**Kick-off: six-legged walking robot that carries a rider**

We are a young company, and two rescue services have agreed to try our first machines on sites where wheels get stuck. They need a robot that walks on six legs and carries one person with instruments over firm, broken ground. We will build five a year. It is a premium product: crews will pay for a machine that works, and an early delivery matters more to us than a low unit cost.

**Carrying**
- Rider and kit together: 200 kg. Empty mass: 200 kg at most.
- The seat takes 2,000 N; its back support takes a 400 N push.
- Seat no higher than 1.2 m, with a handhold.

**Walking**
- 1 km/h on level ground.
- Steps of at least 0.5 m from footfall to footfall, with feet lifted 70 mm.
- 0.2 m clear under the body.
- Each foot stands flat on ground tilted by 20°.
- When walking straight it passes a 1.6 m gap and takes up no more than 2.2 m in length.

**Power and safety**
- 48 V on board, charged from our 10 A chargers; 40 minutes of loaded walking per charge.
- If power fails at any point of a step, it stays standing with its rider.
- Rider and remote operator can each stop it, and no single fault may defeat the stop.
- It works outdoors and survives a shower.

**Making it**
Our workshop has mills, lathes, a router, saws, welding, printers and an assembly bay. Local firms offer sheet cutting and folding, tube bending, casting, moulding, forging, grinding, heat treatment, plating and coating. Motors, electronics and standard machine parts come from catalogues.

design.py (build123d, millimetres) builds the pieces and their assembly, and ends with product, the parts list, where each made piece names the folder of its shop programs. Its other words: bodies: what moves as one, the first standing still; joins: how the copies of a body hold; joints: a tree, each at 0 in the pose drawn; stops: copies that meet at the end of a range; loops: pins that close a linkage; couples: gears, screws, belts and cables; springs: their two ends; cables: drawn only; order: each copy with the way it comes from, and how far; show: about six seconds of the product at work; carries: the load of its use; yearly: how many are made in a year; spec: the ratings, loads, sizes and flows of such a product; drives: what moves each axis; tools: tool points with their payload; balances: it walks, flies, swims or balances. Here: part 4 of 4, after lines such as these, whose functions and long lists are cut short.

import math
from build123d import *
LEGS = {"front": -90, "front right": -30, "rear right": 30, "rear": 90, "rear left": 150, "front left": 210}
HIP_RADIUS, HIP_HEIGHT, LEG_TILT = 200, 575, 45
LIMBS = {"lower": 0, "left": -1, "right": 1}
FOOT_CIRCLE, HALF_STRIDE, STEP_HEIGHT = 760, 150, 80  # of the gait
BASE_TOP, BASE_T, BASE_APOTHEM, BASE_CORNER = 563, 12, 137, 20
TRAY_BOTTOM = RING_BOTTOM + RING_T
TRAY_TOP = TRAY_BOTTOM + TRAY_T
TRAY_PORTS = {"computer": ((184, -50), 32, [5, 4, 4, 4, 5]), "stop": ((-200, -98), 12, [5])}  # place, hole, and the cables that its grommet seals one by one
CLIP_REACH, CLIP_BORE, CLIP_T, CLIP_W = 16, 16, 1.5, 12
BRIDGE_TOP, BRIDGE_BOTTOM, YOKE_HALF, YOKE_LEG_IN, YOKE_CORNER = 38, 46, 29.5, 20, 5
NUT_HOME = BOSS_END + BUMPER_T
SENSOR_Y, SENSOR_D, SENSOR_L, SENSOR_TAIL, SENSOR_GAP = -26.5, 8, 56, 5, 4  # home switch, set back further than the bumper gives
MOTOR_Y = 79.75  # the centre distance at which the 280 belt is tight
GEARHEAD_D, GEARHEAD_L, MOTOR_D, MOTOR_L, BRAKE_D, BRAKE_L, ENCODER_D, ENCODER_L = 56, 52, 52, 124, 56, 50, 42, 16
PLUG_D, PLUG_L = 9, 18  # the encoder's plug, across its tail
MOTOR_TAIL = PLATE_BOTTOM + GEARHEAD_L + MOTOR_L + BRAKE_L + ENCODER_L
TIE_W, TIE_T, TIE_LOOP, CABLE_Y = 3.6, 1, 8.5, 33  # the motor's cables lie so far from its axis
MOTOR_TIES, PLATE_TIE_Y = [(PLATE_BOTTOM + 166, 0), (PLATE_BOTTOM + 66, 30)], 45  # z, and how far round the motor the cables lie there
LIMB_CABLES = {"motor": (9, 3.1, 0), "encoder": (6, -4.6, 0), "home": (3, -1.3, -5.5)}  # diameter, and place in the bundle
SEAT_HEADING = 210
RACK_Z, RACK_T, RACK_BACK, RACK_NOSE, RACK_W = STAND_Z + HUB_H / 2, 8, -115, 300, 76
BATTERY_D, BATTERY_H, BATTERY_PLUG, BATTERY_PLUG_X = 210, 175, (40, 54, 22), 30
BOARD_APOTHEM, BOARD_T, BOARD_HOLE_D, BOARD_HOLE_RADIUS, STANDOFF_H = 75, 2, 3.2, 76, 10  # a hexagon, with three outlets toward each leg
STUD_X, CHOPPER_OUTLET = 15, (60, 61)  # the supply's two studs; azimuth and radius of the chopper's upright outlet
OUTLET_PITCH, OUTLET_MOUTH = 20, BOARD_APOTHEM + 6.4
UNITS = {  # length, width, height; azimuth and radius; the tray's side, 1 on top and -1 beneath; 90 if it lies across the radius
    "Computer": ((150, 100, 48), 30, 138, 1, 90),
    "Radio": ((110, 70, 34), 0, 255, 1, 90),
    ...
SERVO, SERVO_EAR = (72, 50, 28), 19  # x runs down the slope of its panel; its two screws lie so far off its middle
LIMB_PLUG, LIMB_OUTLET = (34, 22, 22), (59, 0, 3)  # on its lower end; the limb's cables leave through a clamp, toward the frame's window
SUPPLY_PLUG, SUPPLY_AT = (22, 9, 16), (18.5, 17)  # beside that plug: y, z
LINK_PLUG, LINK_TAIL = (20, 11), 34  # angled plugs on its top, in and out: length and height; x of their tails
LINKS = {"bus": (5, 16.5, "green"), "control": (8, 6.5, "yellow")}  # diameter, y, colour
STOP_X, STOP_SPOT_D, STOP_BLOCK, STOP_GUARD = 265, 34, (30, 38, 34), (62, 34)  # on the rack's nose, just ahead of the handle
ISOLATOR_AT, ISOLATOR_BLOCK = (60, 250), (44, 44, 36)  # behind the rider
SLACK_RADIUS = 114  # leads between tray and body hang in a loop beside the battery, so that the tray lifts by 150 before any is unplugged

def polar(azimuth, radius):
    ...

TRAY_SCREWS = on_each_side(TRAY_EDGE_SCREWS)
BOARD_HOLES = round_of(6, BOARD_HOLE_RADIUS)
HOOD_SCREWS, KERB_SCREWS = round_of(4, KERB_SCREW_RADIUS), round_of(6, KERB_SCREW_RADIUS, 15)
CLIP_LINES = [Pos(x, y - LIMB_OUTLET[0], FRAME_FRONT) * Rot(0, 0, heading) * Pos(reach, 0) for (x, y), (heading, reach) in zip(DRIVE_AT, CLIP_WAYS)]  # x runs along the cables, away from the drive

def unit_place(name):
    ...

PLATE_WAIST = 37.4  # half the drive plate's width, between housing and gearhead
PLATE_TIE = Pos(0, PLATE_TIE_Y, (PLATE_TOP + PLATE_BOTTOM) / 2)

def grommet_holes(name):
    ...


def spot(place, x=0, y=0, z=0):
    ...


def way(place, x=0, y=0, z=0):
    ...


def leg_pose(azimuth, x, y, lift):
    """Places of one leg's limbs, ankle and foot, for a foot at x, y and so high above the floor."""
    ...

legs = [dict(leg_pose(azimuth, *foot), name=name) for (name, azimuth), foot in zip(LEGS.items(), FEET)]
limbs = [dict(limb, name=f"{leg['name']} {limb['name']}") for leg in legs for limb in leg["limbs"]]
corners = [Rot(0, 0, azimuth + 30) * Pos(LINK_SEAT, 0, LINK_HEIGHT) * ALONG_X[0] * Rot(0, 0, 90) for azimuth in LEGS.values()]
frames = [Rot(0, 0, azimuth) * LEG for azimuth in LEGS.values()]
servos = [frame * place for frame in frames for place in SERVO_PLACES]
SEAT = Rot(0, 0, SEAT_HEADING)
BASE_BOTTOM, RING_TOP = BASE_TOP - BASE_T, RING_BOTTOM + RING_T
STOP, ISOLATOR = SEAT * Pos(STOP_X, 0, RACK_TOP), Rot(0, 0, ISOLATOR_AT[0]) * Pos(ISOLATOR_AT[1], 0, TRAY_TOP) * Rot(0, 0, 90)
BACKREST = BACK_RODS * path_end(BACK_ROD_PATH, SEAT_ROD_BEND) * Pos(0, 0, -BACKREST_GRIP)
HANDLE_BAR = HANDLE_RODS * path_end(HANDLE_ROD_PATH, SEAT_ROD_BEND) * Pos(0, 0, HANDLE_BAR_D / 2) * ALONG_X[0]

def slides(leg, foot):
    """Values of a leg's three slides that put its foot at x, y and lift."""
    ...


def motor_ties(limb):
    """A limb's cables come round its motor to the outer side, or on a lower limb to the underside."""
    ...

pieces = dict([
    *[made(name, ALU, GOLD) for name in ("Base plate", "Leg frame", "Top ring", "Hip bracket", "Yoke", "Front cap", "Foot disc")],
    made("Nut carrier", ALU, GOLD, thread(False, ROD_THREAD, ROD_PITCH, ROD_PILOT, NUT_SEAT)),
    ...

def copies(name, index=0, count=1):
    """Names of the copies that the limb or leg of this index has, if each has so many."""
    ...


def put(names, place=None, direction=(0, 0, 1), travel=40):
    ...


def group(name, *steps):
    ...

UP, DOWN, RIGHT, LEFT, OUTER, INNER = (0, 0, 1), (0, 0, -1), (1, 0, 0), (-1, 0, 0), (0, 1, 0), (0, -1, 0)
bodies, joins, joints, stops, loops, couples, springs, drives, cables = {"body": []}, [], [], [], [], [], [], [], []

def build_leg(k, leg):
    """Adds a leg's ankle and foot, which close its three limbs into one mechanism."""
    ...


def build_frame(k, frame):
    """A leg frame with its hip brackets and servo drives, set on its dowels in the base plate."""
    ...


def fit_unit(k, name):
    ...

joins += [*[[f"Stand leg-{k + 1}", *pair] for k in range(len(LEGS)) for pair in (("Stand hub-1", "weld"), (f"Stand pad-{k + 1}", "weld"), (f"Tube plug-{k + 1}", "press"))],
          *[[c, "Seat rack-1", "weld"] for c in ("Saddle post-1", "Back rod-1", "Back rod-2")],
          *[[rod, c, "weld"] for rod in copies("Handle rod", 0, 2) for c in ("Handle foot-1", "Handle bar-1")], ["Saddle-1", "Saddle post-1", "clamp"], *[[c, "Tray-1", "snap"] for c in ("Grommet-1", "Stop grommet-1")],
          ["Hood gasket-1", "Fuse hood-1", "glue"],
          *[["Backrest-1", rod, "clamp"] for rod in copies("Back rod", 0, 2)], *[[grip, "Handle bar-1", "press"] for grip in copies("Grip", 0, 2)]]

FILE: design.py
order = [
    {"put": ["Base plate-1"]},
    *[step for k, frame in enumerate(frames) for step in build_frame(k, frame)],
    put(["Top ring-1"], None, UP, 80), put(copies("Ring screw", 0, 12)),
    put(["Battery-1"], None, UP, 260), put(copies("Battery screw", 0, 4), None, DOWN),
    put(copies("Cage post", 0, 6), None, DOWN), put(["Cage floor-1"], None, DOWN), put(copies("Cage screw", 0, 6), None, DOWN),
    group("tray", {"put": ["Tray-1"]}, put(["Grommet-1", "Stop grommet-1"]), put(["Hatch kerb-1"]), put(copies("Kerb screw", 0, len(KERB_SCREWS)), None, DOWN),
          put(copies("Standoff", 0, len(BOARD_HOLES)), None, DOWN), put(["Distribution board-1"], None, DOWN), put(copies("Board screw", 0, len(BOARD_HOLES)), None, DOWN),
          *[step for k, name in enumerate(UNITS) for step in fit_unit(k, name)],
          put(["Isolator body-1", "Isolator key-1"]), put(["Isolator contacts-1"], None, DOWN)),
    *[step for k, c in enumerate(corners) for step in (put(copies("Link spacer", k, 2), c), put(copies("Tie link", k), c), put(copies("Link screw", k, 2), c, UP, 50))],
    *[step for k, leg in enumerate(legs) for step in build_leg(k, leg)],
    put(["@tray"], None, UP, 80), put(copies("Tray screw", 0, len(TRAY_SCREWS))),
    group("hood", {"put": ["Fuse hood-1"]}, put(["Hood gasket-1"], None, DOWN)), put(["@hood"]), put(copies("Hood screw", 0, len(HOOD_SCREWS))),
    group("stand", {"put": ["Stand hub-1"]}, *[put(copies("Stand leg", k), Rot(0, 0, a), RIGHT) for k, a in enumerate(LEGS.values())], put(copies("Stand pad", 0, 6), None, DOWN)),
    put(["@stand"]), put(copies("Stand screw", 0, 12)), *[put(copies("Tube plug", k), Rot(0, 0, a), RIGHT) for k, a in enumerate(LEGS.values())],
    group("rack", {"put": ["Seat rack-1"]}, put(["Saddle post-1"]), put(copies("Back rod", 0, 2)), put(["Stop button body-1", "Stop button head-1"]), put(["Stop button contacts-1"], None, DOWN)),
    put(["@rack"]), put(copies("Rack screw", 0, 4)),
    group("handle", {"put": ["Handle foot-1"]}, put(copies("Handle rod", 0, 2)), put(["Handle bar-1"])),
    put(["@handle"]), put(copies("Handle screw", 0, 2)),
    put(["Grip-1"], HANDLE_BAR, UP, 100), put(["Grip-2"], HANDLE_BAR, DOWN, 100), put(["Backrest-1"], BACKREST, UP, 60), put(["Saddle-1"])]

bodies.update({"stop head": ["Stop button head-1"], "isolator key": ["Isolator key-1"]})
joints += [{"name": "stop", "type": "slide", "on": "body", "moves": "stop head", "at": spot(STOP), "axis": [0, 0, -1], "range": [0, 5], "holds_by": ["Stop button head-1", "Stop button body-1"]},
           {"name": "isolator", "type": "hinge", "on": "body", "moves": "isolator key", "at": spot(ISOLATOR), "axis": [0, 0, 1], "range": [0, 90], "holds_by": ["Isolator key-1", "Isolator body-1"]}]


def via(place, point, direction, body="body"):
    """A point of a cable's way, and its heading there, both given in that place's axes."""
    return [body, spot(place, *point), way(place, *Vector(direction).normalized())]


def socket(place, size, end, across=0, out=True):
    """Where a cable leaves, or enters, the socket strip on one end of a cased unit."""
    return via(place, (end * (size[0] / 2 + 1.5), across, 0.55 * size[2]), (end if out else -end, 0, 0))


def unit_socket(name, *where, **more):
    return socket(unit_place(name), UNITS[name][0], *where, **more)


def free(*numbers):
    return via(Pos(), numbers[:3], numbers[3:])


def arcs(a, b):
    """The points after a, up to b, on two arcs that meet without a kink: one for each 25 degrees of bend."""
    (body, p, s), (_, q, t) = [(point[0], Vector(point[1]), Vector(point[2])) for point in (a, b)]
    along, square = (q - p).dot(s + t), (q - p).dot(q - p)
    reach = square / (along + math.sqrt(along**2 + 2 * (1 - s.dot(t)) * square))
    turn = (q - t * reach - p - s * reach).normalized()
    points = []
    for start, first, last in ((p, s, turn), (p + (s + turn) * reach, turn, t)):
        angle = first.get_angle(last)
        count = math.ceil(angle / 25)
        for k in range(1, count + 1) if angle > 1 else ():
            heading = first.rotate(Axis((0, 0, 0), first.cross(last)), angle * k / count)
            lead = reach * math.tan(math.radians(angle * k / count / 2)) / math.tan(math.radians(angle / 2))
            points.append(via(Pos(), start + (first + heading) * lead, heading, body))
    return [*points[:len(points) - (angle > 1)], b]


def smooth(*through):
    """A way in arcs; where it passes from one body to the next, it hangs free."""
    return [through[0], *[point for a, b in zip(through, through[1:]) for point in (arcs(a, b) if a[0] == b[0] else [b])]]


def lay(d, colour, *through):
    cables.append({"d": d, "finish": f"{colour} plastic", "through": smooth(*through)})


def strand(line, across, u, v):
    """The way of one cable in a bundle that follows the line without twist: u along the vector across, and v square to it."""
    points, before = [], Vector(line[0][2])
    for body, point, direction in line:
        heading = Vector(direction)
        across -= (before + heading) * (across.dot(heading) / (1 + before.dot(heading)))
        points.append(via(Pos(), Vector(point) + across * u + heading.cross(across) * v, heading, body))
        before = heading
    return points


# The free loop between the plate's tie and the clip: a point and its heading on the barrel, and one in the clip's axes; then the home switch cable's own loop, which joins it.
# Motor and encoder cables hang 270 or more, and their ends part by 192 at most over the hip's range; the home switch cable hangs 330, and its ends part by 144.
UPPER_LOOP = [((57, -61, 109), (-0.8, -1, -0.5)), ((42, -5, 34), (-0.2, 0.8, -1)), ((4, -80, 83), (0.3, 1, 0.6))]
LOWER_LOOP = [((69, -65, 80), (-0.5, -1, -0.6)), ((48, -1, 9), (-1, -0.3, -0.7)), ((0, -71, 81), (1, 0.8, 1))]
LIMB_BEND = 32


def wire_limb(limb, servo, clip_line):
    """Motor and encoder cables run along the motor to the drive plate's edge, hang in a loop under the hip, where the home switch cable joins them,
    and go on through a clip on the leg frame and its window to the drive's plug."""
    outer, barrel = limb["side"] or 1, f"{limb['name']} barrel"
    on_barrel = lambda point, direction: via(limb["barrel"], *[(outer * x, y, z) for x, y, z in (point, direction)], barrel)
    in_clip = lambda point, direction: via(limb["frame"] * clip_line, *[(x, outer * y, z) for x, y, z in (Vector(point) + (0, 0, CLIP_T + CLIP_BORE / 2), direction)])
    low, rising, own = UPPER_LOOP if limb["side"] else LOWER_LOOP
    outlet, window = via(servo, LIMB_OUTLET, UP), MOTOR_TAIL - ENCODER_L - BRAKE_L / 2
    to_outlet = (Vector(outlet[1]) - (limb["frame"] * clip_line).position).dot(Vector(way(limb["frame"] * clip_line, x=1)))
    tied = [via(tie, (0, CABLE_Y, 0), (outer * turn / 100, 0, -1), barrel) for tie, (_, turn) in zip(motor_ties(limb), MOTOR_TIES)]
    along = smooth(*tied, on_barrel((41, 92, 99), (0.35, -0.7, -0.75)), on_barrel((PLATE_WAIST + TIE_LOOP, *tuple(PLATE_TIE.position)[1:]), (0, -1, -0.1)), on_barrel(*low))
    line = along + smooth(in_clip(*rising), in_clip((CLIP_W / 2, 0, 0), LEFT), in_clip((to_outlet + LIMB_BEND, 0, 0), LEFT), outlet)
    across = Vector(way(limb["barrel"], x=-outer))
    starts = {"motor": [on_barrel((-3.1, MOTOR_Y + BRAKE_D / 2 - 6, window + 8), (0, 0.95, -1))],
              "encoder": [on_barrel((0, MOTOR_Y + PLUG_L, MOTOR_TAIL + PLUG_D / 2), OUTER), on_barrel((2, MOTOR_Y + PLUG_L + 20, MOTOR_TAIL - 16), DOWN)],
              "home": [on_barrel((0, SENSOR_Y, NUT_HOME - SENSOR_GAP - SENSOR_L), DOWN), on_barrel((0, SENSOR_Y - 10, BRIDGE_BOTTOM + 4), INNER), on_barrel(*own)]}
    for name, (d, u, v) in LIMB_CABLES.items():
        first, *rest = strand(line, across, u, outer * v)[len(along) - 1 if name == "home" else 0:]
        cables.append({"d": d, "finish": "white plastic" if name == "home" else "#b9c2cc plastic", "through": smooth(*starts[name], first) + rest})


def link_plug(servo, name, side, out=True):
    return via(servo, (LINK_TAIL, side * LINKS[name][1], SERVO[2] + LINK_PLUG[1] / 2), RIGHT if out else LEFT)


def slack(azimuth, radius, across, bend, end):
    """The way of a lead that hangs down beside the battery at that radius, turns with that bend, and runs up the slope of a leg's frame to its plug."""
    side = Rot(0, 0, azimuth)
    plug, slope = (side.inverse() * Pos(*end[1])).position, math.radians(LEG_TILT)
    out = radius + bend * (1 + math.sin(slope))
    low, aside = plug.Z - (plug.X - out) * math.tan(slope), (plug.Y - across) / (plug.X - out)
    return [*[via(side, (radius, across, z), DOWN) for z in (BATTERY_TOP, low + bend * math.cos(slope))], via(side, (out, across + aside * bend / 2, low), (1, aside, math.tan(slope))), end]


def chain(name, first, across, *source):
    """Leads from its source to the leg of this index, and on through all drives, in half circles from each to the next."""
    d, _, colour = LINKS[name]
    drives_in_turn = [servos[3 * ((first + k) % len(legs)) + i] for k in range(len(legs)) for i in (1, 0, 2)]
    over_links = link_plug(drives_in_turn[0] * Pos(34, 0, 12), name, 1, out=False)
    lay(d, colour, *source, *slack(list(LEGS.values())[first], SLACK_RADIUS, across, 3.5 * d, over_links), link_plug(drives_in_turn[0], name, 1, out=False))
    for a, b in zip(drives_in_turn, drives_in_turn[1:]):
        lay(d, colour, link_plug(a, name, -1), link_plug(b, name, 1, out=False))


def lane(azimuth, radius, depth, sense, outward=0, rise=0):
    """A point of a lead that runs round the body, so far under the tray; anticlockwise if sense is 1."""
    return via(Rot(0, 0, azimuth), (radius, 0, TRAY_BOTTOM - depth), (outward, sense, rise))

def port(name, k, sense):
    """Both ends of a lead's way through its hole in a grommet: upward if sense is 1."""
    x, y = [a + b for a, b in zip(TRAY_PORTS[name][0], grommet_holes(name)[k])]
    return [free(x, y, z, 0, 0, sense) for z in (TRAY_BOTTOM - 2, TRAY_TOP + 2)[::sense]]


# Electrics
# 48 V, 200 A, 400 A for 10 s: battery, main fuse, isolator, two contactors in series, distribution board, in 35 mm2; the return runs from the board to the battery.
#   A motor draws 13.5 A at its rating and 31 A at its peak. Nine limbs stand while nine swing with 3 A each: 149 A at the rating, 306 A at the peak, about 50 A in a loaded walk.
#   Each limb has its own 25 A fuse on the board, its own XT60 outlet (30 A, 60 A peak) and its own flat 2 x 2.5 mm2 lead; nothing is looped through a drive. The board also feeds the brake chopper.
#   Each drive (15 A, 35 A peak) has a motor cable (three phases in 1.5 mm2, brake in 2 x 0.34 mm2), an encoder cable and a home switch cable, all three in one screw-locked plug.
# Charging, 10 A: the battery's own socket, behind its protection board, is reached through the cage.
# 24 V, 16 A: the converter, fed from the isolator through a 15 A fuse and so ahead of the contactors, supplies the computer (2 A) and the safety relay. The computer powers the radio and the inertial sensor.
#   The control loom, 5 x 1.5 mm2, runs from the relay through all 18 drives: 24 V for logic, encoders and home switches (4 A), 24 V for the brakes (6 A), 0 V, and two lines of safe torque off.
# Bus: EtherCAT, from the computer through all 18 drives.
# Stop: the button's two contacts and the radio's stop channel go to the safety relay, which tells the computer to halt. 0.3 s later, whatever the computer does, each of its two channels opens
#   a contact in the brakes' supply, one line of safe torque off and one contactor. Logic and encoders stay alive. The relay is reset from the radio, and only if both mirror contacts are shut.
for limb, servo, clip_line in zip(limbs, servos, CLIP_LINES * len(legs)):
    wire_limb(limb, servo, clip_line)
BATTERY_TOP, BOARD_FACE = BASE_TOP + BATTERY_H, TRAY_BOTTOM - STANDOFF_H - BOARD_T
OUTLET_Z, LUG_Z, PLUG_Z, PLUG_FACE = BOARD_FACE - 4, BOARD_FACE - 17, BATTERY_TOP + BATTERY_PLUG[2] / 2, BATTERY_PLUG_X - BATTERY_PLUG[0] / 2
HEAVY, FEED, FEED_BEND = 11, 4, 16
for k, azimuth in enumerate(LEGS.values()):
    for servo, side in zip(servos[3 * k:], LIMBS.values()):
        across, leg_side = side * OUTLET_PITCH, Rot(0, 0, azimuth)
        lay(FEED, "black", *[via(leg_side, (r, across, OUTLET_Z), RIGHT) for r in (OUTLET_MOUTH, SLACK_RADIUS - FEED_BEND)], via(leg_side, (SLACK_RADIUS, across, OUTLET_Z - FEED_BEND), DOWN),
            *slack(azimuth, SLACK_RADIUS, across, FEED_BEND, via(servo, (SERVO[0] / 2 - 3 + SUPPLY_PLUG[0], *SUPPLY_AT), LEFT)))
isolator = lambda end, across, depth, out=True: via(ISOLATOR, (end * ISOLATOR_BLOCK[0] / 2, across, -depth), (end if out else -end, 0, 0))
battery_lead = lambda s: [free(PLUG_FACE, 13 * s, PLUG_Z, *LEFT), free(-38, 13 * s, PLUG_Z, *LEFT), free(-78, 54 * s, PLUG_Z, 0, s, 0), free(-36, 96 * s, PLUG_Z + 2, *RIGHT)]
lay(HEAVY, "red", *battery_lead(-1), free(50, -48, PLUG_Z + 3, 1, 1, 0.1), unit_socket("Main fuse", -1, out=False))
lay(HEAVY, "red", unit_socket("Main fuse", 1), lane(10, 254, 20, 1, 0.2), lane(32, 250, 22, 1), isolator(-1, -8, 30, out=False))
lay(HEAVY, "red", isolator(1, 0, 30), lane(82, 212, 28, 1, -1), unit_socket("Contactor", -1, -10, out=False))
lay(HEAVY, "red", unit_socket("Contactor", 1, -10), unit_socket("Second contactor", -1, -10, out=False))
lay(HEAVY, "red", unit_socket("Second contactor", 1, -10), free(-158, -0.5, LUG_Z - 2, 0.5, -0.85, 0), free(-121, -20, LUG_Z, *RIGHT), free(-STUD_X - 10, 0, LUG_Z, *RIGHT))
lay(HEAVY, "black", *battery_lead(1), free(STUD_X, 50, LUG_Z - 2, *INNER), free(STUD_X, 10, LUG_Z, *INNER))
lay(4, "black", free(*polar(*CHOPPER_OUTLET), BOARD_FACE - 12, *DOWN), lane(57, 78, 41, -0.2, 1), lane(46, 128, 36, -0.6, 1), lane(35, 160, 20, 0, 1, 0.2), unit_socket("Brake chopper", -1, 8, out=False))
lay(5, "red", isolator(-1, 14, 20), lane(45, 222, 12, -1, -0.2), unit_socket("Control fuse", 1, out=False))
lay(5, "red", unit_socket("Control fuse", -1), lane(5, 226, 44, -1), lane(330, 212, 38, -1, -0.2), unit_socket("Converter", 1, 20, out=False))
lay(5, "black", free(STUD_X + 10, 0, LUG_Z, *RIGHT), free(80, -80, LUG_Z + 2, 0.4, -1, 0), lane(315, 165, 22, -0.6, 1), unit_socket("Converter", 1, -20, out=False))
lay(5, "black", unit_socket("Converter", 1), lane(330, 185, 28, 1), *port("computer", 0, 1), unit_socket("Computer", -1, 20, out=False))
lay(5, "black", unit_socket("Converter", -1, -4), unit_socket("Safety relay", 1, -2, out=False))
lay(4, "grey", unit_socket("Computer", -1, -6), *port("computer", 2, -1), lane(325, 216, 14, -1, 0.2), lane(280, 220, 8, -1), lane(256, 220, 10, -1, -0.2), unit_socket("Safety relay", 1, 6, out=False))
lay(4, "yellow", unit_socket("Radio", -1), free(228, -84, TRAY_TOP + 22, *LEFT), *port("computer", 1, -1), lane(325, 212, 22, -1, 0.3), lane(280, 222, 15, -1), lane(256, 222, 17, -1, -0.2), unit_socket("Safety relay", 1, 13, out=False))
lay(4, "grey", unit_socket("Computer", -1, -18), *port("computer", 3, -1), free(230, -62, TRAY_BOTTOM - 20, 1, -0.4, 0), free(278, -52, TRAY_BOTTOM - 12, 1, 0.6, 0), unit_socket("Inertial sensor", -1, out=False))
lay(5, "blue", unit_socket("Computer", 1, -20), lane(61, 205, -24, -0.5, 1), lane(38, 235, -20, -1), unit_socket("Radio", 1, out=False))
chain("bus", 1, -54, unit_socket("Computer", -1, 8), *port("computer", 4, -1), lane(325, 158, 42, -1))
chain("control", 0, -42, unit_socket("Safety relay", 1, -12))
lay(5, "yellow", unit_socket("Safety relay", -1, 12), free(-202, -62, TRAY_BOTTOM - 26, -1, 0, -0.2), free(-221, -84, TRAY_BOTTOM - 29, 0.3, -1, 0), *port("stop", 0, 1), via(SEAT, (222, -15, RACK_Z - 46), UP), via(STOP, (-STOP_BLOCK[0] / 2, -15, -24), RIGHT))
lay(4, "grey", unit_socket("Safety relay", -1, -10), unit_socket("Second contactor", 1, 14, out=False))
lay(4, "grey", unit_socket("Safety relay", -1, 0), lane(172, 208, 20, -1, 0.2), lane(145, 212, 20, -1), unit_socket("Contactor", 1, 14, out=False))

def gait(ahead, lifts):
    """Feet of the two tripods, so far ahead and behind, and so high."""
    return [(*tuple(Vector(*polar(a, FOOT_CIRCLE)) + Vector(*polar(SEAT_HEADING, ahead if k % 2 else -ahead)))[:2], lifts[k % 2]) for k, a in enumerate(LEGS.values())]


def stance(leg, foot):
    """Values of a leg's slides and of its foot's ball: a standing foot lies flat, and the spring centres a lifted one."""
    then = leg_pose(LEGS[leg["name"]], *foot)
    drawn, wanted = way(leg["foot"], z=1), way(leg["ankle"] * then["ankle"].inverse() * then["foot"], z=1)
    tilt, lean = [round(math.degrees(math.asin(b) - math.asin(a)), 1) for a, b in zip(drawn[:2], wanted)]
    return {**slides(leg, foot), f"{leg['name']} foot.tilt": tilt, f"{leg['name']} foot.lean": lean}


strides = [gait(HALF_STRIDE, (0, 0)), gait(0, (STEP_HEIGHT, 0)), gait(-HALF_STRIDE, (0, 0)), gait(0, (0, STEP_HEIGHT))]
show = [{"move": {name: value for leg, foot in zip(legs, feet) for name, value in stance(leg, foot).items()}, "seconds": 1.5} for feet in strides]

product = {
    "name": "Rideable six-legged walking robot",
    "yearly": 5,
    "pieces": pieces,
    "bodies": bodies,
    "joins": joins,
    "joints": joints,
    "stops": stops,
    "loops": loops,
    "couples": couples,
    "springs": springs,
    "drives": drives,
    "cables": cables,
    "order": order,
    "show": show,
    "balances": True,  # it walks, and lifts three feet at a time; it needs no balancing control, and stands on its brakes without power
    "tools": [{"on": "Top ring-1", "at": [0, 0, RING_TOP], "payload_kg": 200}],
    "carries": [{"on": ["Saddle-1"], "newtons": 2000}],
    "spec": {"grams": 170000, "volts": 48},
}
